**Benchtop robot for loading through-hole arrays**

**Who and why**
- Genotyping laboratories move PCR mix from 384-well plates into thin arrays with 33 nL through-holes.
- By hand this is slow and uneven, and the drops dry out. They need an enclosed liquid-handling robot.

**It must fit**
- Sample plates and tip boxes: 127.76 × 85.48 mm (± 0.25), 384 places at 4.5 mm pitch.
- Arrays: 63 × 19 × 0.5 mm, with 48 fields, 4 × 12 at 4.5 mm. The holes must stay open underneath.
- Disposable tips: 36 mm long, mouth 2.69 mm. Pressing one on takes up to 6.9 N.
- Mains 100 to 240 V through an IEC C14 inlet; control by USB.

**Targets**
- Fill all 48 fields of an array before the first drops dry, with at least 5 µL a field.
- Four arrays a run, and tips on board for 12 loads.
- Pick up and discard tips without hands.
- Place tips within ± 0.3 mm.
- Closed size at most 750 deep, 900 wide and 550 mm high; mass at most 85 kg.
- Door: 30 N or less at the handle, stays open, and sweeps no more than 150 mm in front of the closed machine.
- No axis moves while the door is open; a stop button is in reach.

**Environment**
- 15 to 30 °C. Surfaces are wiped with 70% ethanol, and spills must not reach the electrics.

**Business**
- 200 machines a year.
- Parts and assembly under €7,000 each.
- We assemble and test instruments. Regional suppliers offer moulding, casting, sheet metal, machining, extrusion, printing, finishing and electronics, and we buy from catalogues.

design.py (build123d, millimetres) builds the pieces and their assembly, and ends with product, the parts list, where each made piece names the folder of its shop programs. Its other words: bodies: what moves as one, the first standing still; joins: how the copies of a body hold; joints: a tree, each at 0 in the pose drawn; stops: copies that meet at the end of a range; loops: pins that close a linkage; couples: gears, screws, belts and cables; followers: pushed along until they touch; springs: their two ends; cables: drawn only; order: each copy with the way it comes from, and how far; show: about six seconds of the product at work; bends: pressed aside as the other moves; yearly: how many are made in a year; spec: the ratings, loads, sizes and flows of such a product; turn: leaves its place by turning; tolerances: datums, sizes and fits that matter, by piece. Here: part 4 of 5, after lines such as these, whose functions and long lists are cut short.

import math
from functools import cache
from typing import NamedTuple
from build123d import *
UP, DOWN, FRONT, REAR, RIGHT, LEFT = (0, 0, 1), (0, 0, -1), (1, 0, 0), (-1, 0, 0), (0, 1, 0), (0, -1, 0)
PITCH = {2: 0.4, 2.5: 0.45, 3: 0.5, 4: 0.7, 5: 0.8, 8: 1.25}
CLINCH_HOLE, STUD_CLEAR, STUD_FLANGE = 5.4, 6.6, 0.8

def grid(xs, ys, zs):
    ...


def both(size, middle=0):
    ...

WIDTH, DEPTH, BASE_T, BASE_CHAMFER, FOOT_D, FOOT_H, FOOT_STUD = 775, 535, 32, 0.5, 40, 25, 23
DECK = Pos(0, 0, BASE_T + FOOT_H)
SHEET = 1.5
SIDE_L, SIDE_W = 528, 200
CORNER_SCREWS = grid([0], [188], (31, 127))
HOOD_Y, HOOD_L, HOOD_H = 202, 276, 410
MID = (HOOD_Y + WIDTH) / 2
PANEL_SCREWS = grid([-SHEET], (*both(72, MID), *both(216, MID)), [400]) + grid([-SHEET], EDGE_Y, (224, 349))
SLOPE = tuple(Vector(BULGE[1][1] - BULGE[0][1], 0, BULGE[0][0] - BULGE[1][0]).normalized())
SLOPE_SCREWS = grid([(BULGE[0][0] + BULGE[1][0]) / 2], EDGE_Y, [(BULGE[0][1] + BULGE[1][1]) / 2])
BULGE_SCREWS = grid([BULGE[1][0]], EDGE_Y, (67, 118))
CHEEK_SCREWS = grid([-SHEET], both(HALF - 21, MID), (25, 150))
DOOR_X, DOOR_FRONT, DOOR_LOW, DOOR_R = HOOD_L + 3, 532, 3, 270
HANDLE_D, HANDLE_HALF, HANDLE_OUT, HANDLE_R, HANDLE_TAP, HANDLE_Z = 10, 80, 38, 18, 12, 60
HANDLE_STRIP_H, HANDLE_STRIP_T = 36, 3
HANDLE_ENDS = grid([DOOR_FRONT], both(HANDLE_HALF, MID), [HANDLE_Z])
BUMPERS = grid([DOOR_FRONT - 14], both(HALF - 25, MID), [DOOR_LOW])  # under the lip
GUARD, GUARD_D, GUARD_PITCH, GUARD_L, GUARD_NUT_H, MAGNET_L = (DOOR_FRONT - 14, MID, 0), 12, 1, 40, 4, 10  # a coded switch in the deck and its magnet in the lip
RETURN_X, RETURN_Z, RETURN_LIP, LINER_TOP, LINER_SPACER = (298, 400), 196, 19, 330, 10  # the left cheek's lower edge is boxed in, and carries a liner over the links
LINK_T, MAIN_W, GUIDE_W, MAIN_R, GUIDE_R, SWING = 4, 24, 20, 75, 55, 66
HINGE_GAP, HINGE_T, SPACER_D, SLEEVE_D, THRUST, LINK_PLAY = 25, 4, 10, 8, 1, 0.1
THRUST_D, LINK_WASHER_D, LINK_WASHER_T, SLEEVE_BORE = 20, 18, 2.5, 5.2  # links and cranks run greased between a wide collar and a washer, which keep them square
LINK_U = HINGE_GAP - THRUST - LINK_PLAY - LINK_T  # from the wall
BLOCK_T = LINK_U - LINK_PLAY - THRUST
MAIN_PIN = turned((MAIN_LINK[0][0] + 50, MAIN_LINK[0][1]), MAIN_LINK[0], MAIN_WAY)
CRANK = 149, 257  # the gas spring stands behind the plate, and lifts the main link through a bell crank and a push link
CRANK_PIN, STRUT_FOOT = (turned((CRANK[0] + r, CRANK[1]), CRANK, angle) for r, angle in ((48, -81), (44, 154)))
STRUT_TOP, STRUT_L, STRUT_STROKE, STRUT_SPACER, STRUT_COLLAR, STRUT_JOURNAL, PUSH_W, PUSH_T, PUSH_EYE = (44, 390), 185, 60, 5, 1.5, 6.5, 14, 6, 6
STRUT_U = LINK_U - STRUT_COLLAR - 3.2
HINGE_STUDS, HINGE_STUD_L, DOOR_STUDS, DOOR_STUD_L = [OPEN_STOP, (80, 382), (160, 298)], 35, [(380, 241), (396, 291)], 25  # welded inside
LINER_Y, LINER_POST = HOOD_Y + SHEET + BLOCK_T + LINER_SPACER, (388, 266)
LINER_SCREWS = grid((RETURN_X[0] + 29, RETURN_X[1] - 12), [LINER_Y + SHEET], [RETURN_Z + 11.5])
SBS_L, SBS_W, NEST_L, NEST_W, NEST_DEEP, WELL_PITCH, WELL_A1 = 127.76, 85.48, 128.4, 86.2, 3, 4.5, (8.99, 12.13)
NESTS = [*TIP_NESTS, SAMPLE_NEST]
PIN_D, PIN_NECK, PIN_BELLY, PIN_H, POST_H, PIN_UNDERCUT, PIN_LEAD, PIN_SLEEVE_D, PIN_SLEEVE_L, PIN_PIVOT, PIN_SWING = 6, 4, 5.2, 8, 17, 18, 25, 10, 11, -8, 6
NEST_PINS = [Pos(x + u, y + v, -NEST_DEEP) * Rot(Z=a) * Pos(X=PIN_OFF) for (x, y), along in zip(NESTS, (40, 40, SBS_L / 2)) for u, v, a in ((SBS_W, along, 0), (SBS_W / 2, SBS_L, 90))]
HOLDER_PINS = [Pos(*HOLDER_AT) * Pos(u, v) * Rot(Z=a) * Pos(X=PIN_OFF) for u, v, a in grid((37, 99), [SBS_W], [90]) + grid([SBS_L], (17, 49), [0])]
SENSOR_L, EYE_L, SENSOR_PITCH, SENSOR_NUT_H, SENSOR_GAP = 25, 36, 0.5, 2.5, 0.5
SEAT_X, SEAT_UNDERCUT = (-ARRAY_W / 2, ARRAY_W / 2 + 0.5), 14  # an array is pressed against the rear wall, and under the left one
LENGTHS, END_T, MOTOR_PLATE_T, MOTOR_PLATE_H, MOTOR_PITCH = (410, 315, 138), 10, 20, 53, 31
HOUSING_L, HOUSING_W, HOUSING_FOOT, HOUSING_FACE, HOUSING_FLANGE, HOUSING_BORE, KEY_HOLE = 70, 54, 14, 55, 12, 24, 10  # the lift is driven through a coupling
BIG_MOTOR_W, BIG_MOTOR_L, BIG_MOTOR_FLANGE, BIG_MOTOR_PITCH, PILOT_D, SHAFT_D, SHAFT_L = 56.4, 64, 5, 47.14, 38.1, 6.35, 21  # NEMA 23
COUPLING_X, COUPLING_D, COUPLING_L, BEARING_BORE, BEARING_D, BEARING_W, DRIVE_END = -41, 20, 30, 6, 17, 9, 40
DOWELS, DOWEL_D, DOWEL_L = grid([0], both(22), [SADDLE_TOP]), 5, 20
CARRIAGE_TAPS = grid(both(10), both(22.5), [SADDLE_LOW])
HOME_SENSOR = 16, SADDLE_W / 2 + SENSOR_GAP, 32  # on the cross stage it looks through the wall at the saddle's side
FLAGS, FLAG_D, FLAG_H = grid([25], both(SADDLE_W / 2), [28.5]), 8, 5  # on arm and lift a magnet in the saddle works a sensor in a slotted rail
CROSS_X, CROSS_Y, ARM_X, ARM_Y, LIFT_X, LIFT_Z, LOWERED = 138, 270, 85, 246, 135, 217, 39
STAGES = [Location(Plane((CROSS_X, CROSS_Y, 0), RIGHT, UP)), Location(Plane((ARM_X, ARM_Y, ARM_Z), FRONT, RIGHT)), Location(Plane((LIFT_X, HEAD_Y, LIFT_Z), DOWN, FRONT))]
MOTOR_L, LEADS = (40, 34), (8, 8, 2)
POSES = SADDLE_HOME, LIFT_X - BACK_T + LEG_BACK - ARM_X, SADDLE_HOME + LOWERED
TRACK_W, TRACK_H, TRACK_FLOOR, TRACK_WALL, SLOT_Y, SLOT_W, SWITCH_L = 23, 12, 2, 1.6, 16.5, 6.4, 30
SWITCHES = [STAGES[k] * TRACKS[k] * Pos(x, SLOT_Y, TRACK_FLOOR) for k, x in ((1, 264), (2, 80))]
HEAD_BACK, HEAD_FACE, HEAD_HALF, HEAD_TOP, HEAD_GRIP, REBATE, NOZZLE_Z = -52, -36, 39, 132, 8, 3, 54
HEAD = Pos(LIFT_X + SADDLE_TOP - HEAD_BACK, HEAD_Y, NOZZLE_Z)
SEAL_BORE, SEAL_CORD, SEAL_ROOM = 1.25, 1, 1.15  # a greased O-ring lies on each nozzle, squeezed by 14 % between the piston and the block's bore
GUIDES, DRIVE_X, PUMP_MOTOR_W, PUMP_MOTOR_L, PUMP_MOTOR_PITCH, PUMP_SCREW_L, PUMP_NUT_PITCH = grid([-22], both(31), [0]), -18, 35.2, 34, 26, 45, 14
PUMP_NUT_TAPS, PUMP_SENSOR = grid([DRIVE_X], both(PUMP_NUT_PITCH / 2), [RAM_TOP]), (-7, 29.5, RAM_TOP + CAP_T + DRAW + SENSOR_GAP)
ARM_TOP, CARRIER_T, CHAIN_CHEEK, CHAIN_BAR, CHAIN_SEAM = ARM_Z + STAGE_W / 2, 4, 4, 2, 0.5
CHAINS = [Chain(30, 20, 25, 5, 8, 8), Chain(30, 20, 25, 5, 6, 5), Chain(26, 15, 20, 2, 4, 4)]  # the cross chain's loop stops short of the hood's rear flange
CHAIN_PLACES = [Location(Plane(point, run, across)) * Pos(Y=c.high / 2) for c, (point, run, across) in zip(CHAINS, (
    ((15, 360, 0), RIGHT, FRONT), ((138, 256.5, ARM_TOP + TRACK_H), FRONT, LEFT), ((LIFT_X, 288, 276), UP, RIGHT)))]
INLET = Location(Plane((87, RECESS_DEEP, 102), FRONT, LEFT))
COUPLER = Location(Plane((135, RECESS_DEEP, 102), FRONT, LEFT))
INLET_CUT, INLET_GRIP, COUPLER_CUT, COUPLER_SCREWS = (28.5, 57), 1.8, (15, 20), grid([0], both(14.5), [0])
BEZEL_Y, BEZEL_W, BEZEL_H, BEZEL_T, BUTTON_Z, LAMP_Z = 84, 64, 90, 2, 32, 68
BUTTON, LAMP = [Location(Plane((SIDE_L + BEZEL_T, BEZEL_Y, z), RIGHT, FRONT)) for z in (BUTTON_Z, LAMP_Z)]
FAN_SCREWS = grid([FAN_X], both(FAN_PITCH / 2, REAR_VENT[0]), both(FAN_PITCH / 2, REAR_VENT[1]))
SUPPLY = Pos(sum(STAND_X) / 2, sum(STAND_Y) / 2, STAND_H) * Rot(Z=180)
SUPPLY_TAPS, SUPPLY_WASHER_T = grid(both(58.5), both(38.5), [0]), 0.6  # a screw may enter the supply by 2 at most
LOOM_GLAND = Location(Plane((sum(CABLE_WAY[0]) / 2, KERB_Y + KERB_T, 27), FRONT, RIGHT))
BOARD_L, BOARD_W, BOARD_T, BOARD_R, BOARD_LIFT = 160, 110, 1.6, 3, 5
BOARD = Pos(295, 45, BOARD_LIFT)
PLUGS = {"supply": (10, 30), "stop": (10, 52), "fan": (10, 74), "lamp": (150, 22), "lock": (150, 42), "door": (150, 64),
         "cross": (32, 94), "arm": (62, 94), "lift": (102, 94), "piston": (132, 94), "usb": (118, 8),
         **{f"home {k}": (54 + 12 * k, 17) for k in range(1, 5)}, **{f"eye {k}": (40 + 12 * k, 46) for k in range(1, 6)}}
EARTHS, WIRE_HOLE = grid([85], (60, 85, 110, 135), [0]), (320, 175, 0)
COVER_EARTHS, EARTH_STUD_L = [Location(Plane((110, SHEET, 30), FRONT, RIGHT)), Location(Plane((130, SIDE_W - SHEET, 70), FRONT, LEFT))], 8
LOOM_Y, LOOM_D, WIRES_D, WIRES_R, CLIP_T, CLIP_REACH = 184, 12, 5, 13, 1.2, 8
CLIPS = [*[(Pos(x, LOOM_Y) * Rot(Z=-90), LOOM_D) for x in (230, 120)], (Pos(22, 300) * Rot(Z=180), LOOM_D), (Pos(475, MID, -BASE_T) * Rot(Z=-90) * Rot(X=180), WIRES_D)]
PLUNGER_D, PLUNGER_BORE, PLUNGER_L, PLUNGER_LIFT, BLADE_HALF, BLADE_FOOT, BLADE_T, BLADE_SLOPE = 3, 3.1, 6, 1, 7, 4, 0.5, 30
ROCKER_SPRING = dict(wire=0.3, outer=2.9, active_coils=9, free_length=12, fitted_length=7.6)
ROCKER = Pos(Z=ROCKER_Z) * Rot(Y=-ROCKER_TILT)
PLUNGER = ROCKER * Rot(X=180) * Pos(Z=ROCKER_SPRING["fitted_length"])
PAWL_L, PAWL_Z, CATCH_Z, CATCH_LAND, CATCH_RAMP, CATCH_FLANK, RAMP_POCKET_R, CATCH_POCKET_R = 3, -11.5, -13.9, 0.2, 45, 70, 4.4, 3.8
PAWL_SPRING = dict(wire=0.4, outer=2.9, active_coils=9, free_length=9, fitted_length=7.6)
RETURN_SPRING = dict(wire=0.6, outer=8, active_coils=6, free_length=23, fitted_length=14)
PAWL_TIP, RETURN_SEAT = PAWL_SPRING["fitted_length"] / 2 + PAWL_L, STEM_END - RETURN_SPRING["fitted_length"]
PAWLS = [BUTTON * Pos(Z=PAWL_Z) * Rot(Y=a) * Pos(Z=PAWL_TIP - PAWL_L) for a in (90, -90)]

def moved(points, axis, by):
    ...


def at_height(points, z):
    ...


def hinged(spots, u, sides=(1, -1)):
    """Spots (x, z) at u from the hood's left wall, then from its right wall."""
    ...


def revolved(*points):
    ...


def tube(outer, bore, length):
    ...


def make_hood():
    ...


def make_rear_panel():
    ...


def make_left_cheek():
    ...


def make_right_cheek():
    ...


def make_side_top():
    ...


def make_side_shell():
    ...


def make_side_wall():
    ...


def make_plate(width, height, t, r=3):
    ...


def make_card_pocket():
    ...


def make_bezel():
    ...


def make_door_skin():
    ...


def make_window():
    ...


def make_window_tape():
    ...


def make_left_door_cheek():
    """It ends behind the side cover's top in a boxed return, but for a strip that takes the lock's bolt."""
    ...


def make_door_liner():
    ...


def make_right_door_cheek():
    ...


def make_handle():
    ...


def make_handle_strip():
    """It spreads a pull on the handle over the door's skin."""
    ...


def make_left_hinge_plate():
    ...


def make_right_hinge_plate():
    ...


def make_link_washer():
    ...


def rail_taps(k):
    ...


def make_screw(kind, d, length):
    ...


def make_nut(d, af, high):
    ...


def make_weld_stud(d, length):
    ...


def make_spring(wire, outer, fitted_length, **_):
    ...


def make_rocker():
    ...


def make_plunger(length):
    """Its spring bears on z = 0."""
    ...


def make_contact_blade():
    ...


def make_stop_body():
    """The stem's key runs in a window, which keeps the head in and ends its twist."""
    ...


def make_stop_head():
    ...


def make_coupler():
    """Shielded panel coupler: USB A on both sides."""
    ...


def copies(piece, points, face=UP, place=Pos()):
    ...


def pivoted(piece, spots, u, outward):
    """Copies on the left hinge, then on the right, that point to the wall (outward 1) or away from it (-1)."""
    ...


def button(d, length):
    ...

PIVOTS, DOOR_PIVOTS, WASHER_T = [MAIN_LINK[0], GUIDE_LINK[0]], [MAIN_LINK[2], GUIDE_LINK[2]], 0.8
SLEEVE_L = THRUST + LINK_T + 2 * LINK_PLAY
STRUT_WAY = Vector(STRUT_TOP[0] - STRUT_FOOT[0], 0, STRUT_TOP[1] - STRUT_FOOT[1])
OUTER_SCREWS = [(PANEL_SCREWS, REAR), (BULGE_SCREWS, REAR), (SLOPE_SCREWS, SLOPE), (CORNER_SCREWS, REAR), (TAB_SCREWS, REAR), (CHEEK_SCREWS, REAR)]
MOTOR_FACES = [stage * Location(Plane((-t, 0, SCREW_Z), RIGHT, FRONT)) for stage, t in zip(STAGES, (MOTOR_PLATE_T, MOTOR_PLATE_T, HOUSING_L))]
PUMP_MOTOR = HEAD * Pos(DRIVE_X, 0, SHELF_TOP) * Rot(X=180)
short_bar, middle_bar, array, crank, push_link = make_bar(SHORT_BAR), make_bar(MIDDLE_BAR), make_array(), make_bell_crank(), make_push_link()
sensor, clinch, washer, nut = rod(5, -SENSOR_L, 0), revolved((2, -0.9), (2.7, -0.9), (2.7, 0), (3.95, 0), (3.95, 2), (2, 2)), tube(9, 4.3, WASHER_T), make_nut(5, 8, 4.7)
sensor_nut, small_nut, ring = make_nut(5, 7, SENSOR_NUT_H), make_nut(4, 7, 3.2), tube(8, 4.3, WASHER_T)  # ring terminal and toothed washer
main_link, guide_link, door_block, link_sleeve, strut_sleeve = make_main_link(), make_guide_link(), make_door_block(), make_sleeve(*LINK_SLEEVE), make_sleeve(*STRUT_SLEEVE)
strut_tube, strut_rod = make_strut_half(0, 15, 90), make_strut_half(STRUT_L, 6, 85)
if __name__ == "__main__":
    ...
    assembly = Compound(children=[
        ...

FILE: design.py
        DECK * INLET * ROCKER * make_rocker(),  # Mains rocker-1
        DECK * INLET * ROCKER * Rot(X=180) * make_spring(**ROCKER_SPRING),  # Rocker spring-1
        DECK * INLET * PLUNGER * make_plunger(PLUNGER_L),  # Rocker plunger-1
        DECK * INLET * make_contact_blade(),  # Contact blade-1
        DECK * INLET * Pos(0, 19.5, 2) * make_plate(10, 5, 0.8, 0.2),  # Voltage window-1
        DECK * COUPLER * make_coupler(),  # USB coupler-1
        *copies(button(3, 6), moved(COUPLER_SCREWS, UP, 1.5), place=COUPLER),  # Coupler screw
        *copies(make_nut(3, 5.5, 2.4), moved(COUPLER_SCREWS, DOWN, SHEET), DOWN, COUPLER),  # Coupler nut
        DECK * make_side_shell(),  # Side shell-1
        DECK * make_side_wall(),  # Side wall-1
        DECK * make_side_top(),  # Side top-1
        DECK * Location(Plane((346, 0, 95), FRONT, LEFT)) * make_card_pocket(),  # Card pocket-1
        DECK * Pos(SIDE_L, BEZEL_Y, 0) * make_bezel(),  # Bezel-1
        DECK * BUTTON * make_stop_body(),  # Stop button-1
        DECK * BUTTON * make_stop_head(),  # Stop button head-1
        *[DECK * place * make_plunger(PAWL_L) for place in PAWLS],  # Stop pawl
        DECK * PAWLS[0] * Rot(X=180) * make_spring(**PAWL_SPRING),  # Pawl spring-1
        DECK * BUTTON * Pos(Z=RETURN_SEAT) * make_spring(**RETURN_SPRING),  # Stop return spring-1
        DECK * BUTTON * Pos(Z=-BEZEL_T - SHEET - 4) * make_nut(16, 20, 4),  # Stop button nut-1
        DECK * LAMP * revolved((0, -18), (4, -18), (4, 0), (5, 0), (5, 1.5), (2.5, 3), (0, 3.5)),  # Power lamp-1
        DECK * LAMP * Pos(Z=-BEZEL_T - SHEET - 2) * make_nut(8, 10, 2),  # Power lamp nut-1
        DECK * make_hood(),  # Hood-1
        *copies(revolved((0, 0), (5, 0), (4.2, -DOOR_LOW), (0, -DOOR_LOW)), BUMPERS),  # Door bumper
        DECK * make_rear_panel(),  # Rear panel-1
        DECK * make_left_cheek(),  # Left cheek-1
        DECK * make_right_cheek(),  # Right cheek-1
        *copies(clinch, moved(PANEL_SCREWS + CHEEK_SCREWS, FRONT, 2 * SHEET), FRONT),  # Hood clinch nut
        *copies(clinch, moved(BULGE_SCREWS, FRONT, 2 * SHEET), FRONT) + copies(clinch, moved(SLOPE_SCREWS, SLOPE, -2 * SHEET), -Vector(SLOPE)),  # Cheek clinch nut
        *copies(clinch, moved(CORNER_SCREWS, FRONT, 2 * SHEET), FRONT),  # Wall clinch nut
        *copies(clinch, moved(FAN_SCREWS, REAR, SHEET), REAR),  # Fan clinch nut
        *[c for points, face in OUTER_SCREWS for c in copies(washer, points, face)],  # Cover washer
        *[c for points, face in OUTER_SCREWS for c in copies(make_screw("ISO7045", 4, 8), moved(points, face, WASHER_T), face)],  # Cover screw
        *pivoted(make_weld_stud(5, HINGE_STUD_L), HINGE_STUDS, 0, -1),  # Hinge stud
        *pivoted(tube(SPACER_D, STUD_CLEAR, HINGE_GAP), HINGE_STUDS, 0, -1),  # Hinge spacer
        DECK * make_left_hinge_plate(),  # Left hinge plate-1
        DECK * make_right_hinge_plate(),  # Right hinge plate-1
        *pivoted(nut, HINGE_STUDS, HINGE_GAP + HINGE_T, -1),  # Hinge nut
        *[DECK * Pos(Y=y - LINK_T / 2) * main_link for _, y, _ in hinged([(0, 0)], LINK_U + LINK_T / 2)],  # Main link
        *[DECK * Pos(Y=y - LINK_T / 2) * guide_link for _, y, _ in hinged([(0, 0)], LINK_U + LINK_T / 2)],  # Guide link
        *[DECK * Pos(Y=y - LINK_T / 2) * crank for _, y, _ in hinged([(0, 0)], LINK_U + LINK_T / 2)],  # Bell crank
        *[DECK * Pos(Y=y - PUSH_T / 2) * push_link for _, y, _ in hinged([(0, 0)], STRUT_U)],  # Push link
        *pivoted(link_sleeve, PIVOTS, HINGE_GAP, 1) + pivoted(link_sleeve, DOOR_PIVOTS, BLOCK_T, -1) + pivoted(link_sleeve, [CRANK], HINGE_GAP, 1),  # Link sleeve
        *pivoted(make_link_washer(), [*PIVOTS, CRANK], HINGE_GAP - SLEEVE_L, 1),  # Link washer
        *pivoted(button(5, 12), [CRANK], HINGE_GAP - SLEEVE_L - LINK_WASHER_T, 1),  # Crank screw
        *pivoted(button(5, 20), PIVOTS, HINGE_GAP - SLEEVE_L - LINK_WASHER_T, 1),  # Link screw
        *pivoted(nut, PIVOTS, HINGE_GAP + HINGE_T, -1),  # Link lock nut
        *pivoted(button(5, 20), DOOR_PIVOTS, BLOCK_T + SLEEVE_L, -1),  # Door pivot screw
        *pivoted(tube(8, 4.2, STRUT_SPACER), [STRUT_TOP], HINGE_GAP, 1),  # Strut spacer
        *pivoted(strut_sleeve, [STRUT_FOOT, CRANK_PIN, MAIN_PIN], LINK_U, 1) + pivoted(strut_sleeve, [STRUT_TOP], HINGE_GAP - STRUT_SPACER, 1),  # Strut sleeve
        *pivoted(button(4, 25), [STRUT_TOP], HINGE_GAP - STRUT_SPACER - STRUT_COLLAR - STRUT_JOURNAL, 1),  # Strut top screw
        *pivoted(small_nut, [STRUT_TOP], HINGE_GAP + HINGE_T, -1),  # Strut lock nut
        *pivoted(button(4, 12), [STRUT_FOOT, CRANK_PIN, MAIN_PIN], LINK_U - STRUT_COLLAR - STRUT_JOURNAL, 1),  # Crank pin screw
        *[DECK * Location(Plane(p, -STRUT_WAY, RIGHT)) * strut_tube for p in hinged([STRUT_TOP], STRUT_U)],  # Gas spring tube
        *[DECK * Location(Plane(p, -STRUT_WAY, RIGHT)) * Pos(X=-STRUT_L) * strut_rod for p in hinged([STRUT_FOOT], STRUT_U)],  # Gas spring rod
        DECK * make_door_skin(),  # Door skin-1
        DECK * make_left_door_cheek(),  # Left door cheek-1
        DECK * make_right_door_cheek(),  # Right door cheek-1
        DECK * make_window_tape(),  # Window tape-1
        DECK * make_window(),  # Window-1
        DECK * Pos(DOOR_FRONT, MID, HANDLE_Z) * make_handle(),  # Handle-1
        DECK * Location(Plane((DOOR_FRONT - SHEET, MID, HANDLE_Z), RIGHT, REAR)) * make_handle_strip(),  # Handle strip-1
        *copies(button(5, 12), moved(HANDLE_ENDS, REAR, SHEET + HANDLE_STRIP_T), REAR),  # Handle screw
        *pivoted(make_weld_stud(5, DOOR_STUD_L), DOOR_STUDS, 0, -1),  # Door stud
        *[DECK * Pos(Y=y - BLOCK_T / 2) * door_block for _, y, _ in hinged([(0, 0)], BLOCK_T / 2)],  # Door block
        *pivoted(nut, DOOR_STUDS, BLOCK_T, -1),  # Door nut
        DECK * make_door_liner(),  # Door liner-1
        *copies(clinch, moved(LINER_SCREWS, LEFT, 2 * SHEET), LEFT),  # Door clinch nut
        *copies(tube(8, 4.2, LINER_SPACER), hinged([LINER_POST], BLOCK_T, [1]), RIGHT),  # Liner spacer
        *copies(washer, LINER_SCREWS, RIGHT),  # Liner washer
        *copies(make_screw("ISO7045", 4, 6), moved(LINER_SCREWS, RIGHT, WASHER_T), RIGHT),  # Liner screw
        *copies(make_screw("ISO7045", 4, 20), hinged([LINER_POST], LINER_Y - HOOD_Y, [1]), RIGHT),  # Liner post screw
    ])


# ---- The product

def lot(name, count, k=0):
    """The k-th lot of count copies."""
    return [f"{name}-{k * count + n}" for n in range(1, count + 1)]


def of(name, *numbers):
    return [f"{name}-{n}" for n in numbers]


def at(point, place=Pos()):
    return [round(v, 3) for v in (DECK * place * Pos(*point)).position]


def way(axis, place):
    return [round(v, 6) for v in (place * Pos(*axis)).position - place.position]


def made(material, finish, *names, **more):
    return {name: {"folder": name.lower().replace(" ", "_"), "material": material, "finish": finish, **more} for name in names}


def standard(size, *names, finish="stainless steel"):
    return {name: {"bought": size, "finish": finish} for name in names}


def unit(title, name, material, finish, grams, *threads, **more):
    return {name: {"bought": title, "material": material, "finish": finish, "grams": grams, **({"threads": list(threads)} if threads else {}), **more}}


def thread(male, d, pitch, z0, z1, x=0, y=0):
    return {"male": male, "d": d, "pitch": pitch, "from": [x, y, z0], "to": [x, y, z1]}


def taps(points, d, depth):
    return [thread(False, d, PITCH[d], z, z - depth, x, y) for x, y, z in points]


def chain_end(name, c, grams):
    floor = c.high / 2 + CHAIN_SEAM
    inserts = [thread(False, 3, PITCH[3], 0, 0) | {"from": [x, floor, z], "to": [x, floor + CHAIN_CHEEK, z]} for x, _, z in c.taps]
    return unit(f"moving end bracket for links {c.high} x {c.wide}, with M3 inserts", name, "pa6", "black plastic", grams, *inserts)


def put(names, side=None, travel=40, **more):
    return {"put": [names] if isinstance(names, str) else names, **({"from": list(side), "travel": travel} if side else {}), **more}


def group(name, *steps):
    return {"group": name, "steps": list(steps)}


def joint(name, kind, base, moves, point, axis, span=None, **more):
    return {"name": name, "type": kind, "on": base, "moves": moves, "at": point, "axis": list(axis), **({"range": list(span)} if span else {}), **more}


def stop(name, value, *between):
    return {"joint": name, "at": value, "between": list(between)}


def act(name, moved_joint, start, end, grip, point, by, curve, source="worked"):
    return {"act": name, "joint": moved_joint, "from": start, "to": end, "grip": grip, "at": point, "hold": "Base-1", "by": by, "curve": curve, "source": source}


def via(point, heading, place=Pos(), body="frame"):
    return [body, at(point, place), way(heading, place)]


def lead(d, *stations, colour="black"):
    return {"d": d, "finish": f"{colour} plastic", "through": list(stations)}


AXES, SIDES = ("cross", "arm", "lift"), ("left", "right")
BODY_OF, RAIL_OF, LID_OF = ("Cross body-1", "Arm body-1", "Lift body-1"), ("Long rail-1", "Middle rail-1", "Short rail-1"), ("Long lid-1", "Middle lid-1", "Short lid-1")
MOUNT_OF, SCREW_OF, NUT_OF = ("Motor plate-1", "Motor plate-2", "Coupling housing-1"), [f"{axis.title()} lead screw-1" for axis in AXES], ("Fast nut-1", "Fast nut-2", "Slow nut-1")
RAIL_SCREWS = [[f"Rail screw-{sum(len(rail_taps(j)) for j in range(k)) + n + 1}" for n in range(len(rail_taps(k)))] for k in range(3)]
CHAIN_OF, MOTOR_OF = ([f"{axis.title()} {part}-1" for axis in AXES] for part in ("chain", "motor"))
CHAIN_END_OF, TRACK_SCREWS = ("Large chain end-1", "Large chain end-2", "Small chain end-1"), {1: of("Sensor rail screw", 1, 2, 3), 2: of("Sensor rail screw", 4, 5)}
PLATE_OF, CHEEK_OF, DOOR_CHEEK_OF = ("Left hinge plate-1", "Right hinge plate-1"), ("Left cheek-1", "Right cheek-1"), ("Left door cheek-1", "Right door cheek-1")
LIFT_BRACKET_SCREWS = lot("Lift bracket rear screw", 2) + lot("Lift bracket front screw", 2)
INWARD, OUTWARD, FROM_BEHIND = (RIGHT, LEFT), (LEFT, RIGHT), [[0, 250, 0], [-470, 0, 0]]


def each(k, *names):
    return [f"{name}-{k}" for name in names]


def stage_still(k):
    """What stands still in the arm (1) or the lift (2)."""
    drive = lot("Motor screw", 4, 1) + lot("Motor plate screw", 4, 1) if k == 1 else ["Bearing outer ring-1", *lot("Bearing screw", 2), *lot("Housing screw", 4), *lot("Lift motor screw", 4)]
    return [BODY_OF[k], RAIL_OF[k], LID_OF[k], MOUNT_OF[k], MOTOR_OF[k], CHAIN_OF[k], f"{AXES[k].title()} sensor rail-1", *RAIL_SCREWS[k], *TRACK_SCREWS[k], *each(k + 1, "End plate", "End bush"),
            *each(k, "Slot sensor", "Slot sensor LED", "Slot sensor screw"), *lot("Chain screw", 2, k), *drive, *lot("End plate screw", 4, k), *lot("Lid screw", 4, k)]


def stage_moving(k):
    return [*each(k + 1, "Carriage", "Saddle"), NUT_OF[k], *lot("Saddle screw", 4, k), *lot("Nut screw", 2, k), *lot("Saddle dowel", 2, k), CHAIN_END_OF[k], *lot("Chain end screw", 2, k)]

def stage_steps(k):
    up, near, far, side = (way(axis, STAGES[k]) for axis in (UP, REAR, FRONT, LEFT if k == 1 else RIGHT))
    name = AXES[k]
    if k < 2:
        first, last, screws = [], [], lot("Motor plate screw", 4, k)
        drive = [put([MOTOR_OF[k], SCREW_OF[k]], near, LENGTHS[k] + 50), put(lot("Motor screw", 4, k), far)]
    else:
        first = [group("lift screw", put(SCREW_OF[k]), put(each(1, "Bearing inner ring", "Bearing outer ring"), near, 50), put("Bearing nut-1", near))]
        drive, screws = [put("@lift screw", far, 50), put(lot("Bearing screw", 2), far), put("Coupling-1", near, 60)], lot("Housing screw", 4)
        last = [put([MOTOR_OF[k], "Lift motor shaft-1"], near), put(lot("Lift motor screw", 4), near, 70)]
    if k:
        first += [group(f"{name} saddle", put(f"Saddle-{k + 1}"), put(f"Saddle magnet-{k}", side))]
        last += [put(f"{name.title()} sensor rail-1", side), put(TRACK_SCREWS[k], side), put(each(k, "Slot sensor", "Slot sensor LED"), far, 100), put(f"Slot sensor screw-{k}", side)]
    else:
        last += [put("Home sensor-1", side), put("Home sensor nut-1", side)]
    return [*first, group(f"{name} drive", put(MOUNT_OF[k]), *drive), group(f"{name} end", put(f"End plate-{k + 1}"), put(f"End bush-{k + 1}", far)),
            group(f"{name} stage", put(BODY_OF[k]), put(RAIL_OF[k], up, 60), put(RAIL_SCREWS[k], up, 60), put(f"Carriage-{k + 1}", near, POSES[k] + 40),
                  put(f"@{name} saddle" if k else "Saddle-1", up), put(lot("Saddle screw", 4, k), up), put(NUT_OF[k], near, POSES[k]), put(lot("Nut screw", 2, k), near, POSES[k]),
                  put(f"@{name} drive", near, LENGTHS[k] + 50), put(screws, near), put(f"@{name} end", far), put(lot("End plate screw", 4, k), far), *last)]


def lid_steps(k):
    return [put(copy, way(UP, STAGES[k])) for copy in (LID_OF[k], lot("Lid screw", 4, k))]


def chain_steps(k, carrier, *mounting):
    """The carrier goes on with the chain's moving end; the chain is pushed into that, and its fixed end is screwed down."""
    outside, name = way(RIGHT, CHAIN_PLACES[k]), f"{AXES[k]} chain end"
    return [group(name, put(CHAIN_END_OF[k]), put(carrier, outside), put(lot("Chain end screw", 2, k), outside)), *mounting,
            put(CHAIN_OF[k], way(FRONT, CHAIN_PLACES[k]), 100), put(lot("Chain screw", 2, k), path=[[24 * v for v in outside], [0, 0, -30 if k == 2 else 30], [0, -200, 0] if k else [-100, 0, 0]])]


def hinge_steps(k):
    out, n = OUTWARD[k], k + 1
    return [group(f"{SIDES[k]} hinge", put(PLATE_OF[k]), put([*lot("Link sleeve", 2, k), f"Link sleeve-{k + 9}"], out), put(each(n, "Main link", "Guide link", "Bell crank"), out), put(lot("Link washer", 3, k), out),
                  put([*lot("Link screw", 2, k), *lot("Link sleeve", 2, k + 2), *each(n, "Crank screw", "Strut spacer")], out), put([*lot("Strut sleeve", 3, k), f"Strut sleeve-{k + 7}"], out),
                  put(each(n, "Gas spring tube", "Gas spring rod"), out), put(f"Push link-{n}", out), put([*lot("Crank pin screw", 3, k), f"Strut top screw-{n}"], out),
                  put([*lot("Link lock nut", 2, k), f"Strut lock nut-{n}"], INWARD[k]))]


def earthed(k):
    """Steps for the earth stud of the corner panel (0) or the side cover (1)."""
    return [put(copy, INWARD[k], 15) for copy in (f"Earth stud-{k + 1}", f"Earth lock washer-{k + 5}", f"Earth ring terminal-{k + 5}", f"Earth nut-{k + 1}")]


def clipped(k):
    """The station of the cables in a clip."""
    place, d = CLIPS[k]
    return via((0, 0, d / 2 + CLIP_T), LEFT, place)


def unsnapped(k):
    """With the door open, the k-th ware's flange pushes its pins aside as it is lifted."""
    return DOOR_OPEN | {pin.lower(): PIN_SWING for pin in PINS_OF[k]}


def pushed(k):
    """The k-th ware's pins give way as it goes in."""
    return {pin: way(FRONT, PINS[pin]) for pin in PINS_OF[k]}


def inward(k, travel):
    return [v * travel for v in INWARD[k]]


def covered(numbers, side):
    return [put(of("Cover washer", *numbers), side, 15), put(of("Cover screw", *numbers), side, 15)]


def plug(name, aside=0):
    return via((PLUGS[name][0], PLUGS[name][1] + aside, BOARD_T + 1), UP, BOARD)


def supply_terminal(k):
    return via((74, 9.5 * k - 40, 18.5), REAR, SUPPLY)


def through_chain(k):
    """The stations along a chain."""
    c, still = CHAINS[k], CARRIERS[k]
    out, r, end = c.out * c.pitch, c.radius, 1.5 * c.high
    stations = ((-end, 0), FRONT, still), ((out, 0), FRONT, still), ((out + r, r), RIGHT, still), ((out, 2 * r), REAR, still), ((out - c.back * c.pitch - end, 2 * r), REAR, CARRIERS[k + 1])
    return [via((*point, 0), heading, CHAIN_PLACES[k], body) for point, heading, body in stations]


def visit(x, y, z, *strokes):
    moves = [{"cross motor": 360 * (y - HEAD.position.Y) / LEADS[0], "arm motor": 360 * (x - HEAD.position.X) / LEADS[1]}, {"lift motor": 360 * (NOZZLE_Z - z) / LEADS[2]}, *[{"pump motor": 360 * s} for s in strokes], RAISED]
    return [{"move": move, "seconds": 0.4} for move in moves]


PAINT, BRIGHT, BLACK, STRONG, STEEL, ALUMINIUM, STAINLESS = "#e4ddc8 paint", "aluminium", "black anodised", "blackened steel", "steel DC01", "aluminium 6061-T6", "stainless steel 304"
MOTOR_HOLES = taps(grid(both(MOTOR_PITCH / 2), both(MOTOR_PITCH / 2), [0]), 3, 4.5)
MOTOR_NAMES = [f"lead screw stepper motor 17 x {MOTOR_L[k]}, 24 V drive 1.5 A {torque} N m, Tr8 x 8, {MOTOR_PLATE_T + LENGTHS[k] + END_T - 1} long, its end turned to 5 x 10" for k, torque in enumerate((0.42, 0.28))]
LIFT_MOTOR, PIN_NAME = f"stepper motor NEMA 23 x {BIG_MOTOR_L}, shaft {SHAFT_D}, 24 V drive 1.5 A 0.65 N m", "side-thrust pin (lateral spring plunger), press-in 10 x 11, pin 6, sealed, 10 N"
PUMP_MOTOR_NAME, STRUT = f"lead screw stepper motor 14 x {PUMP_MOTOR_L}, 24 V drive 0.8 A 0.18 N m, Tr5 x 1, {PUMP_SCREW_L} long", "gas spring with eyes 6/15, stroke 60, length 185, 250 N"
SUPPLY_NAME, BEARING_NAME = "enclosed power supply 24 V 150 W, 6.5 A, 159 x 97 x 30, with terminal cover", "double-row angular contact ball bearing 30/6-2RS, 6 x 17 x 9, 1.4 kN static"
GUARD_NAME, GLAND_NAME = "coded magnetic guard switch M12 x 1, 24 V, with its magnet and nuts", "cable gland M20 x 1.5, with a seal for several leads and lock nut"
CHAIN_NAMES = [f"drag chain {c.high - 2 * CHAIN_BAR} x {c.wide - 2 * CHAIN_CHEEK} inside, R {c.radius:.0f}, {c.out + c.bend + c.back} links, with its fixed end bracket" for c in CHAINS]
SLOT_NAME, RAISED = "magnetic slot sensor with LED, 24 V, NPN, 2.8 mT", {"lift motor": -360 * LOWERED / LEADS[2]}
INLET_NAME = "IEC appliance inlet with switch, fuse T3.15 A and filter, C14, 6 A 250 V, snap-in, for panels to 1.8 mm, rocker's plunger 2.5 N"
STOP_NAME = "emergency stop button 16 mm, 30 mm head, twist release, 2 NC, 5 A, springs 5.5 N, pressed with 20 N"
LAMP_NAME, FAN_NAME, LOCK_NAME, FOOT_NAME = "panel indicator lamp 8 mm, LED, 24 V DC, green", "axial fan 80 x 80 x 25, 24 V 2.4 W, 64 m3/h", "solenoid bolt 24 V 5 W, continuous duty, stroke 10, thrown by current, with return spring and bolt monitoring contact", "rubber foot with stud 40 x 25, M8 x 23, 72 kg"
HOME_NAME, EYE_NAME = "inductive proximity sensor M5 x 25, 24 V, NPN, range 1 mm on all metals", f"diffuse optical sensor M5 x {EYE_L}, 24 V, NPN"
SENSOR_THREAD, SENSOR_NUT_THREAD, DOOR_OPEN = thread(True, 5, SENSOR_PITCH, 0, -SENSOR_L), thread(False, 5, SENSOR_PITCH, 0, SENSOR_NUT_H), {"door": SWING}
BIN_WAY = way(FRONT, Rot(Y=-19))  # a hand tilts the bin out of its recess and from under the arm; one straight way
PINS, SLEEVES = dict(zip(lot("Thrust pin", 8) + lot("Thrust post", 2), NEST_PINS + HOLDER_PINS)), lot("Thrust pin sleeve", 8) + lot("Thrust post sleeve", 2)
PINS_OF = [lot("Thrust pin", 2, k) + lot("Thrust post", 2) * (k == 3) for k in range(4)]
STOP_LATCH = ["Stop return spring-1", "Pawl spring-1", *[[pawl, "Stop button-1"] for pawl in lot("Stop pawl", 2)]]
ARRAY_WAY, CARRIERS = way(UP, Rot(X=-SEAT_UNDERCUT - 1)), ("frame", *AXES)
LOOM = [via((290, LOOM_Y, 22), REAR), clipped(0), clipped(1), via((0, 0, -22), UP, LOOM_GLAND), via((0, 0, 27), UP, LOOM_GLAND)]
PAST_SHELF = via((50, 230, 146), FRONT, body="cross")
TO_CHAINS = [clipped(2)], [PAST_SHELF, via((72, 232, 164), FRONT, body="cross")], [via((95, 262, 240), DOWN, body="arm"), via((133, 268, 226), FRONT, body="arm"), via((143, 280, 228), RIGHT, body="arm")]
ROUTES = [LOOM + [station for j in range(k) for station in TO_CHAINS[j] + through_chain(j)] for k in range(4)]
BEHIND_LIFT, INTO_HEAD = via((92, 280, 245), RIGHT, body="arm"), [via((200, 303, 198), RIGHT, body="lift"), via((200, 326, 198), RIGHT, body="lift")]
MOTOR_ENDS = [[via((21, 0, 6 - MOTOR_L[0]), REAR, MOTOR_FACES[0])], [via((26, 238, 122), DOWN, body="cross"), via((-21, 0, 6 - MOTOR_L[1]), FRONT, MOTOR_FACES[1], "cross")],
              [BEHIND_LIFT, via((124, 372, 245), RIGHT, body="arm"), via((160, 392, 285), UP, body="arm"), via((BIG_MOTOR_W / 2, 0, -BIG_MOTOR_L / 2), REAR, MOTOR_FACES[2], "arm")],
              [*INTO_HEAD, via((203, 338, 188), DOWN, body="lift"), via((-10, 0, -PUMP_MOTOR_L), UP, PUMP_MOTOR, "lift")]]
HOME_ENDS = [[via(moved([HOME_SENSOR], RIGHT, SENSOR_L)[0], LEFT, STAGES[0])],
             [PAST_SHELF, via((119, 234, 145), FRONT, body="cross"), *[via((127, y, 145), RIGHT, body="cross") for y in (242, 256)], via((134, 262.5, 145), FRONT, body="cross"), via((4 - SWITCH_L, 0, 5), FRONT, SWITCHES[0], "cross")],
             [BEHIND_LIFT, via((124, 360, 232), RIGHT, body="arm"), *[via((143, 377, z), DOWN, body="arm") for z in (215, 116)], via((4 - SWITCH_L, 0, 5), FRONT, SWITCHES[1], "arm")],
             [*INTO_HEAD, via((202, 360, 188), DOWN, body="lift"), via(moved([PUMP_SENSOR], UP, SENSOR_L)[0], DOWN, HEAD, "lift")]]
UNDER_DECK = [via(WIRE_HOLE, DOWN), via((*WIRE_HOLE[:2], -BASE_T), DOWN), via((WIRE_HOLE[0], WIRE_HOLE[1] + 30, -BASE_T - 12), RIGHT)]
COVER_ENDS = [via((0, 0, EARTH_STUD_L), DOWN, place) for place in COVER_EARTHS]
TIP_GROUP, WELL_GROUP = [(x + WELL_A1[0] + 1.5 * WELL_PITCH, y + WELL_A1[1] + 5.5 * WELL_PITCH) for x, y in NESTS[::2]]

product = {
    "name": "Through-hole array loading robot",
    "yearly": 200,
    "pieces": {
        **made(ALUMINIUM, BLACK, "Base", "Holder plate", "Motor plate", "Coupling housing", "End plate", "Saddle", "Arm bracket", "Door block", "Clamp lever"),
        **made(ALUMINIUM, BRIGHT, "Short bar", "Middle bar", "Long bar", "Array holder", "Array seat", "Lift bracket", "Lift back plate", "Chain shelf", "Head plate", "Pump block", "Gland", "Piston plate", "Motor shelf"),
        **made("aluminium 6063-T6", BRIGHT, "Cross body", "Arm body", "Lift body", "Long lid", "Middle lid", "Short lid", "Arm sensor rail", "Lift sensor rail"),
        **made(STEEL, PAINT, "Hood", "Rear panel", "Left cheek", "Right cheek", "Side shell", "Side wall", "Side top", "Corner panel", "Recess", "Door skin", "Left door cheek", "Right door cheek", "Door liner"),
        **made(STEEL, "zinc steel", "Fan bracket", "Supply stand", "Wire duct"),
        **made("aluminium 5052-H32", BLACK, "Kerb", "Chain carrier"), **made("aluminium 5052-H32", BRIGHT, "Chain hanger"),
        **made("mild steel S235", "blackened steel", "Left hinge plate", "Right hinge plate", "Main link", "Guide link", "Bell crank", "Push link", "Handle strip"),
        **made(STAINLESS, "stainless steel", "Sensor strip", "Waste bin", "Bin divider", "Head cover", "Piston cap", "Handle", "Piston", "Clamp tab", "Clamp spring", "Stripper spring"),
        **made("stainless steel 303", "stainless steel", "Nozzle"),
        **made("phosphor bronze", "bronze", "Guide bush", "Link sleeve", "Strut sleeve", "Link washer"),
        **made("phosphor bronze", "bronze", "Long comb", "Short comb", flexible=True),
        **made("acetal (POM)", "black plastic", "Bezel"), **made("rubber EPDM", "black rubber", "Side pad"),
        **made("brass C360", "nickel", "Stripper"), **made("brass C260", "nickel", "Comb plate"), **made("stainless steel 420", "ground steel", "Guide rod"),
        **made("PET", "clear", "Window"),
        **made("PET", "#8b8480 plastic", "Card pocket", "Rating plate"),
        **made("FR4", "green", "Controller board"),
        **standard("ISO4762 M2x10", "Tab screw"), **standard("ISO4762 M3x4", "Supply screw"), **standard("ISO4762 M3x8", "Pump motor screw"), **standard("ISO4762 M4x12", "Holder key", "Lift motor screw"),
        # The screws of stages, head and hinges go in with thread lock; the blackened ones are of class 10.9 or better.
        **standard("ISO4762 M3x10", "Nut screw", "Motor screw", "Seat screw", "Slot sensor screw"), **standard("ISO4762 M4x10", "Rail screw", "Saddle screw", finish=STRONG),
        **standard("ISO4762 M3x16", "End plate screw"), **standard("ISO4762 M3x25", "Motor plate screw"), **standard("ISO4762 M3x20", "Housing screw"), **standard("ISO4762 M3x12", "Chain shelf screw"),
        **standard("ISO4762 M4x12", "Lift bracket front screw", finish=STRONG), **standard("ISO4762 M4x30", "Fan screw"), **standard("ISO4762 M4x25", "Lift mount screw", finish=STRONG),
        **standard("ISO4762 M4x16", "Arm mount screw", "Arm bracket screw", "Lift bracket rear screw", "Head screw", "Back screw", finish=STRONG), **standard("ISO4762 M4x20", "Cross mount screw", finish=STRONG),
        **standard("ISO7380 M3x6", "Head cover screw", "Coupler screw", "Chain screw"), **standard("ISO7380 M3x8", "Lid screw", "Piston cap screw", "Pump nut screw", "Sensor rail screw", "Chain end screw"), **standard("ISO7380 M3x10", "Hanger screw"),
        **standard("ISO7380 M3x12", "Gland screw", "Board screw"), **standard("ISO7380 M4x8", "Bearing screw"), **standard("ISO7380 M5x12", "Crank screw", finish=STRONG),
        **standard("ISO7380 M4x10", "Deck screw", "Earth screw", "Clip screw", "Duct screw", "Stand screw", "Carrier screw"), **standard("ISO7380 M4x12", "Crank pin screw", finish=STRONG), **standard("ISO7380 M4x25", "Strut top screw", finish=STRONG),
        **standard("ISO7380 M5x12", "Handle screw"), **standard("ISO7380 M5x20", "Link screw", "Door pivot screw"),
        **standard("ISO10642 M3x8", "Strip screw"), **standard("ISO10642 M4x12", "Holder plate screw"), **standard("ISO10642 M4x20", "Bar screw"),
        **standard("ISO7045 M4x8", "Cover screw"), **standard("ISO7045 M4x6", "Liner screw"), **standard("ISO7045 M4x20", "Liner post screw"), **standard("ISO7089 M4", "Cover washer", "Clip washer", "Liner washer"),
        **standard("ISO4032 M5", "Hinge nut", "Door nut", "Link lock nut"), **standard("ISO7040 M6", "Bearing nut"), **standard("ISO4032 M4", "Strut lock nut", "Earth nut"), **standard("ISO4032 M3", "Coupler nut", "Stripper nut"),
        **standard("CLINCH M4", "Hood clinch nut", "Cheek clinch nut", "Wall clinch nut", "Fan clinch nut", "Door clinch nut"), **standard(f"MAGNET {FLAG_D}x{FLAG_H}", "Saddle magnet", finish="nickel"),
        **unit(f"weld stud M5 x {HINGE_STUD_L}", "Hinge stud", "mild steel S235", "mild steel S235", 5, thread(True, 5, 0.8, 1, HINGE_STUD_L)),
        **unit(f"weld stud M5 x {DOOR_STUD_L}", "Door stud", "mild steel S235", "mild steel S235", 3.5, thread(True, 5, 0.8, 1, DOOR_STUD_L)),
        **unit(f"weld stud M4 x {EARTH_STUD_L}", "Earth stud", "mild steel S235", "copper", 0.9, thread(True, 4, 0.7, 1, EARTH_STUD_L)),
        **unit(f"hardened dowel pin {DOWEL_D} m6 x {DOWEL_L}, steel, ISO 8734", "Saddle dowel", "hardened steel, 60 HRC", "ground steel", 3.08),
        **standard(f"ORING {SEAL_BORE}x{SEAL_CORD}", "Piston seal", finish="black rubber"),
        **unit(f"nylon P-clip {LOOM_D} mm, 10 wide, M4, black", "Loom clip", "pa6", "black plastic", 0.95), **unit(f"nylon P-clip {WIRES_D} mm, 10 wide, M4, black", "Wire clip", "pa6", "black plastic", 0.7),
        **unit(GLAND_NAME, "Cable gland", "pa6", "black plastic", 11, thread(True, 20, 1.5, 0, -9)), **unit(GLAND_NAME, "Cable gland nut", "pa6", "black plastic", 2, thread(False, 20, 1.5, 0, 6)),
        **unit(CHAIN_NAMES[0], "Cross chain", "pa6", "black plastic", 140), **unit(CHAIN_NAMES[1], "Arm chain", "pa6", "black plastic", 110), **unit(CHAIN_NAMES[2], "Lift chain", "pa6", "black plastic", 45),
        **chain_end("Large chain end", CHAINS[0], 9), **chain_end("Small chain end", CHAINS[2], 6),
        **unit(PIN_NAME, "Thrust pin sleeve", "aluminium", BRIGHT, 1.6), **unit(PIN_NAME, "Thrust pin", "stainless steel", "stainless steel", 1.8),
        **unit(f"{PIN_NAME}, long pin", "Thrust post sleeve", "aluminium", BRIGHT, 1.6), **unit(f"{PIN_NAME}, long pin", "Thrust post", "stainless steel", "stainless steel", 3),
        **unit(SLOT_NAME, "Slot sensor", "pa6", "black plastic", 3, thread(False, 3, 0.5, 3, 9.4)), **unit(SLOT_NAME, "Slot sensor LED", "pc", "#ffb020 plastic", 0.02),
        **standard("FOOT 10x3", "Door bumper", finish="black rubber"),
        **unit(FOOT_NAME, "Foot", "rubber", "black rubber", 29), **unit(FOOT_NAME, "Foot stud", "zinc steel", "zinc steel", 25, thread(True, 8, 1.25, 0, FOOT_STUD)),
        **unit("shoulder screw 4 x 5, M3 x 4, stainless, with thread lock", "Clamp pivot", "stainless steel", "stainless steel", 1.6, thread(True, 3, 0.5, 0, -4)),
        **unit("shoulder screw 4 x 25, M3 x 4, stainless, with thread lock", "Stripper rod", "stainless steel", "stainless steel", 3.5, thread(True, 3, 0.5, 0, -4)),
        **unit("aluminium round spacer, bore 6.6, outside 10, 25 long", "Hinge spacer", "aluminium", BLACK, 3),
        **unit("aluminium round spacer M4 x 5, plain, outside 8", "Strut spacer", "aluminium", BRIGHT, 0.5), **unit("aluminium round spacer M4 x 10, plain, outside 8", "Liner spacer", "aluminium", BRIGHT, 1),
        **unit("round spacer M3 x 5, bore 3.2, outside 6, nylon", "Board spacer", "nylon", "white plastic", 0.1),
        **unit("double-sided acrylic foam tape 14 x 1, four lengths from the roll", "Window tape", "foam", "grey rubber", 4),
        **unit("sintered bronze bush 5 x 9 x 8", "End bush", "sintered bronze", "bronze", 2.4),
        **unit(BEARING_NAME, "Bearing outer ring", "bearing steel", "ground steel", 6), **unit(BEARING_NAME, "Bearing inner ring", "bearing steel", "ground steel", 4),
        **unit(f"beam coupling with clamp hubs, {COUPLING_D} x {COUPLING_L}, bores {SHAFT_D} and {BEARING_BORE}, 1.5 N m", "Coupling", "aluminium", BRIGHT, 21),
        **unit("ring terminal M4, 1.5 mm2", "Earth ring terminal", "copper", "tin", 0.26), **unit("toothed lock washer DIN 6798 M4", "Earth lock washer", "spring steel", "zinc steel", 0.2),
        **unit("toothed lock washer DIN 6798 M3", "Supply lock washer", "spring steel", "zinc steel", 0.1),
        **unit("wide miniature ball rail 15, 42 x 9.5, 408 long", "Long rail", "bearing steel", "ground steel", 1170),
        **unit("wide miniature ball rail 15, 42 x 9.5, 313 long", "Middle rail", "bearing steel", "ground steel", 895),
        **unit("wide miniature ball rail 15, 42 x 9.5, 136 long", "Short rail", "bearing steel", "ground steel", 390),
        **unit("carriage for wide miniature ball rail 15, preloaded, 9.2 kN, roll 199 N m, pitch 57 N m", "Carriage", "bearing steel", "ground steel", 143, *taps(CARRIAGE_TAPS, 4, 4.2)),
        **unit(MOTOR_NAMES[0], "Cross motor", "laminated steel", "black paint", 280, *MOTOR_HOLES), **unit(MOTOR_NAMES[1], "Arm motor", "laminated steel", "black paint", 220, *MOTOR_HOLES),
        **unit(MOTOR_NAMES[0], "Cross lead screw", STAINLESS, "rolled steel", 145, thread(True, 8, 2, 3, MOTOR_PLATE_T + LENGTHS[0] - 1)),
        **unit(MOTOR_NAMES[1], "Arm lead screw", STAINLESS, "rolled steel", 115, thread(True, 8, 2, 3, MOTOR_PLATE_T + LENGTHS[1] - 1)),
        **unit(LIFT_MOTOR, "Lift motor", "laminated steel", "black paint", 790), **unit(LIFT_MOTOR, "Lift motor shaft", STAINLESS, "ground steel", 10),
        **unit(f"lead screw Tr8 x {LEADS[2]}, {DRIVE_END + LENGTHS[2] + END_T - 1} long, with standard ends: 6 with M6, and 5", "Lift lead screw", STAINLESS, "rolled steel", 54,
               thread(True, 8, 2, HOUSING_L, HOUSING_L + LENGTHS[2] - 1), thread(True, 6, 1, HOUSING_L - BEARING_W - 10, HOUSING_L - BEARING_W + 1)),
        **unit("anti-backlash lead screw nut Tr8 x 8, sprung, with oval flange, holes 19", "Fast nut", "brass", "brass", 21, thread(False, 8, 2, -3.5, 26)),
        **unit("lead screw nut Tr8 x 2, with oval flange, holes 19", "Slow nut", "brass", "brass", 16, thread(False, 8, 2, -3.5, 16)),
        **unit(PUMP_MOTOR_NAME, "Pump motor", "laminated steel", "black paint", 180, *taps(grid(both(PUMP_MOTOR_PITCH / 2), both(PUMP_MOTOR_PITCH / 2), [0]), 3, 4.5)),
        **unit(PUMP_MOTOR_NAME, "Pump lead screw", STAINLESS, "rolled steel", 9, thread(True, 5, 1, 3, PUMP_SCREW_L)),
        **unit("lead screw nut Tr5 x 1, with oval flange, holes 14", "Pump nut", "brass", "brass", 5, thread(False, 5, 1, -2.5, 7.5)),
        **unit(HOME_NAME, "Home sensor", "stainless steel", "stainless steel", 5, SENSOR_THREAD), **unit(HOME_NAME, "Home sensor nut", "brass", "nickel", 0.5, SENSOR_NUT_THREAD),
        **unit(EYE_NAME, "Deck sensor", "stainless steel", "black plastic", 6, thread(True, 5, SENSOR_PITCH, 0, -EYE_L)), **unit(EYE_NAME, "Deck sensor nut", "brass", "nickel", 0.5, SENSOR_NUT_THREAD),
        **unit(GUARD_NAME, "Guard switch", "pbt", "black plastic", 9, thread(True, GUARD_D, GUARD_PITCH, 0, -GUARD_L)), **unit(GUARD_NAME, "Guard magnet", "pbt", "black plastic", 4, thread(True, GUARD_D, GUARD_PITCH, 0, MAGNET_L)),
        **unit(GUARD_NAME, "Guard nut", "pbt", "black plastic", 0.8, thread(False, GUARD_D, GUARD_PITCH, 0, GUARD_NUT_H)),
        **unit(STRUT, "Gas spring tube", "mild steel S235", "black paint", 53), **unit(STRUT, "Gas spring rod", "steel C35", "blackened steel", 27),
        **unit(SUPPLY_NAME, "Power supply", "aluminium", BRIGHT, 480, *taps(at_height(SUPPLY_TAPS, 2.5), 3, 2.5)), **unit(SUPPLY_NAME, "Terminal cover", "pc", "clear", 2),
        **unit(INLET_NAME, "Mains inlet", "pa6", "black plastic", 60), **unit(INLET_NAME, "Mains rocker", "pc", "#262626 plastic", 1.5), **unit(INLET_NAME, "Voltage window", "pc", "red plastic", 0.1),
        **unit(INLET_NAME, "Rocker plunger", "acetal (POM)", "white plastic", 0.05), **unit(INLET_NAME, "Contact blade", "brass", "silver", 0.3), **unit(INLET_NAME, "Rocker spring", "spring steel", "spring steel", 0.05),
        **unit("shielded panel coupler USB A to A", "USB coupler", "zinc", "nickel", 25),
        **unit(STOP_NAME, "Stop button", "pa6", "black plastic", 10, thread(True, 16, 1, -0.5, -9.5)), **unit(STOP_NAME, "Stop button head", "pa6", "red plastic", 6),
        **unit(STOP_NAME, "Stop button nut", "pa6", "grey plastic", 1.5, thread(False, 16, 1, 0, 4)),
        **unit(STOP_NAME, "Stop pawl", "acetal (POM)", "white plastic", 0.03), **unit(STOP_NAME, "Pawl spring", "spring steel", "spring steel", 0.09), **unit(STOP_NAME, "Stop return spring", "spring steel", "spring steel", 0.4),
        **unit(LAMP_NAME, "Power lamp", "brass", "green plastic", 4, thread(True, 8, 0.75, 0, -16)), **unit(LAMP_NAME, "Power lamp nut", "brass", "nickel", 0.6, thread(False, 8, 0.75, 0, 2)),
        **unit(FAN_NAME, "Fan frame", "pbt", "black plastic", 44), **unit(FAN_NAME, "Fan rotor", "pbt", "dark grey plastic", 30),
        **unit(LOCK_NAME, "Door lock", "zinc steel", "zinc steel", 130), **unit(LOCK_NAME, "Lock bolt", "steel", "blackened steel", 17),
        **unit("384-well sample plate, SBS", "Sample plate", "PP", "white plastic", 30, prop=True),
        **unit("box of 384 loader tips, SBS", "Tip box", "PP", "#2b2b2b plastic", 70, prop=True),
        **unit("through-hole array 63 x 19", "Array", "stainless steel", "stainless steel", 3, prop=True),
    },
    "bodies": {
        "frame": ["Base-1"],
        "cross": [*stage_moving(0), "Arm bracket-1", *lot("Arm bracket screw", 4), *lot("Arm mount screw", 6), *stage_still(1), "Chain shelf-1", *lot("Chain shelf screw", 2)],
        "arm": [*stage_moving(1), "Saddle magnet-1", "Lift bracket-1", *LIFT_BRACKET_SCREWS, "Lift back plate-1", *lot("Lift mount screw", 4), *stage_still(2), "Chain carrier-1", *lot("Carrier screw", 2)],
        "lift": [*stage_moving(2), "Saddle magnet-2", "Chain hanger-1", *lot("Hanger screw", 2), "Head plate-1", "Pump block-1", *lot("Piston seal", 48), "Gland-1", "Motor shelf-1", "Pump motor-1", "Home sensor-2", "Home sensor nut-2", "Head cover-1", *lot("Nozzle", 48), *lot("Guide rod", 2),
                 *lot("Back screw", 6), *lot("Head cover screw", 5), *[c for n in ("Head screw", "Gland screw", "Pump motor screw") for c in lot(n, 4)]],
        "pistons": ["Piston plate-1", "Piston cap-1", "Pump nut-1", *lot("Piston", 48), *lot("Guide bush", 2), *lot("Piston cap screw", 4), *lot("Pump nut screw", 2)],
        "stripper": ["Comb plate-1", "Stripper-1", *lot("Stripper nut", 2), *lot("Stripper spring", 2), *lot("Stripper rod", 2), *lot("Long comb", 2), *lot("Short comb", 2)],
        "cross screw": [SCREW_OF[0]], "arm screw": [SCREW_OF[1]], "lift screw": [SCREW_OF[2], *each(1, "Bearing inner ring", "Bearing nut", "Coupling", "Lift motor shaft")], "pistons screw": ["Pump lead screw-1"],
        **{pin.lower(): [pin] for pin in PINS},
        "door": ["Door skin-1", *DOOR_CHEEK_OF, "Window tape-1", "Window-1", "Handle-1", "Handle strip-1", *lot("Handle screw", 2), *lot("Door stud", 4), *lot("Door block", 2), *lot("Door nut", 4), *lot("Link sleeve", 4, 1), *lot("Door pivot screw", 4),
                 *lot("Door bumper", 2), "Guard magnet-1", "Guard nut-2", *each(1, "Door liner", "Liner spacer", "Liner post screw"), *[c for n in ("Door clinch nut", "Liner washer", "Liner screw") for c in lot(n, 2)]],
        **{f"{side} main link": [f"Main link-{k + 1}", *each(3 * k + 3, "Strut sleeve", "Crank pin screw")] for k, side in enumerate(SIDES)},
        **{f"{side} bell crank": [f"Bell crank-{k + 1}", *[c for n in (1, 2) for c in each(3 * k + n, "Strut sleeve", "Crank pin screw")]] for k, side in enumerate(SIDES)},
        **{f"{side} {part.lower()}": [f"{part}-{k + 1}"] for k, side in enumerate(SIDES) for part in ("Guide link", "Push link", "Gas spring rod", "Gas spring tube")},
        "holder": ["Array holder-1", *lot("Seat screw", 8), *[c for n in ("Array seat", "Side pad", "Clamp spring") for c in lot(n, 4)]],
        **{f"clamp {n}": [*each(n, "Clamp lever", "Clamp tab", "Clamp pivot"), *lot("Tab screw", 2, n - 1)] for n in range(1, 5)},
        **{f"array {n}": [f"Array-{n}"] for n in range(1, 5)},
        "bin": ["Waste bin-1", "Bin divider-1"], "tip box 1": ["Tip box-1"], "tip box 2": ["Tip box-2"], "sample plate": ["Sample plate-1"],
        "rocker": ["Mains rocker-1", "Rocker spring-1"], "rocker plunger": ["Rocker plunger-1"], "stop head": each(1, "Stop button head", "Pawl spring", "Stop return spring"),
        **{f"pawl {n}": [f"Stop pawl-{n}"] for n in (1, 2)}, "bolt": ["Lock bolt-1"], "fan": ["Fan rotor-1"],
    },
    "joins": [
        *[[a, b, "weld"] for a, b in (("Side shell-1", "Side top-1"), ("Side wall-1", "Side top-1"), ("Side shell-1", "Side wall-1"), ("Recess-1", "Corner panel-1"), ("Bin divider-1", "Waste bin-1"))],  # TIG, as are the corners of bin and recess
        *[[cheek, "Door skin-1", "weld"] for cheek in DOOR_CHEEK_OF],
        *[[c, "Comb plate-1", "solder"] for c in ("Stripper-1", *lot("Long comb", 2), *lot("Short comb", 2))],
        *[["Coupling-1", shaft, "clamp"] for shaft in (SCREW_OF[2], "Lift motor shaft-1")],
        *[[a, b, "glue"] for a, b in (("Window-1", "Window tape-1"), ("Window tape-1", "Door skin-1"), ("Door bumper-1", "Door skin-1"), ("Door bumper-2", "Door skin-1"), ("Card pocket-1", "Side shell-1"), ("Rating plate-1", "Corner panel-1"))],  # adhesive tape
        ["Kerb-1", "Base-1", "glue"], *[[c, "Pump block-1", "glue"] for c in lot("Nozzle", 48)], *[[c, "Array holder-1", "glue"] for c in lot("Side pad", 4)], *[[f"Saddle magnet-{k}", f"Saddle-{k + 1}", "glue"] for k in (1, 2)],
        *[[c, "Base-1", "press"] for c in SLEEVES], *[[c, DOOR_CHEEK_OF[0], "press"] for c in lot("Door clinch nut", 2)],
        *[[c, f"Saddle-{k + 1}", "press"] for k in range(3) for c in lot("Saddle dowel", 2, k)],
        *[[c, "Hood-1", "press"] for c in lot("Hood clinch nut", 12)], *[[c, "Hood-1", "weld"] for c in lot("Hinge stud", 6)],
        *[[c, CHEEK_OF[k], "press"] for k in (0, 1) for c in (*lot("Cheek clinch nut", 2, k), f"Cheek clinch nut-{k + 5}")],
        *[[c, DOOR_CHEEK_OF[k], "weld"] for k in (0, 1) for c in lot("Door stud", 2, k)],
        *[[c, "Side wall-1", "press"] for c in lot("Wall clinch nut", 2)], *[[c, "Fan bracket-1", "press"] for c in lot("Fan clinch nut", 4)],
        *[[c, "Pump block-1", "press"] for c in lot("Guide rod", 2)], *[[c, "Piston plate-1", "press"] for c in lot("Guide bush", 2)],
        *[[f"End bush-{n}", f"End plate-{n}", "press"] for n in (1, 2, 3)],
        ["Earth stud-1", "Corner panel-1", "weld"], ["Earth stud-2", "Side wall-1", "weld"], ["Mains inlet-1", "Recess-1", "snap"],
    ],
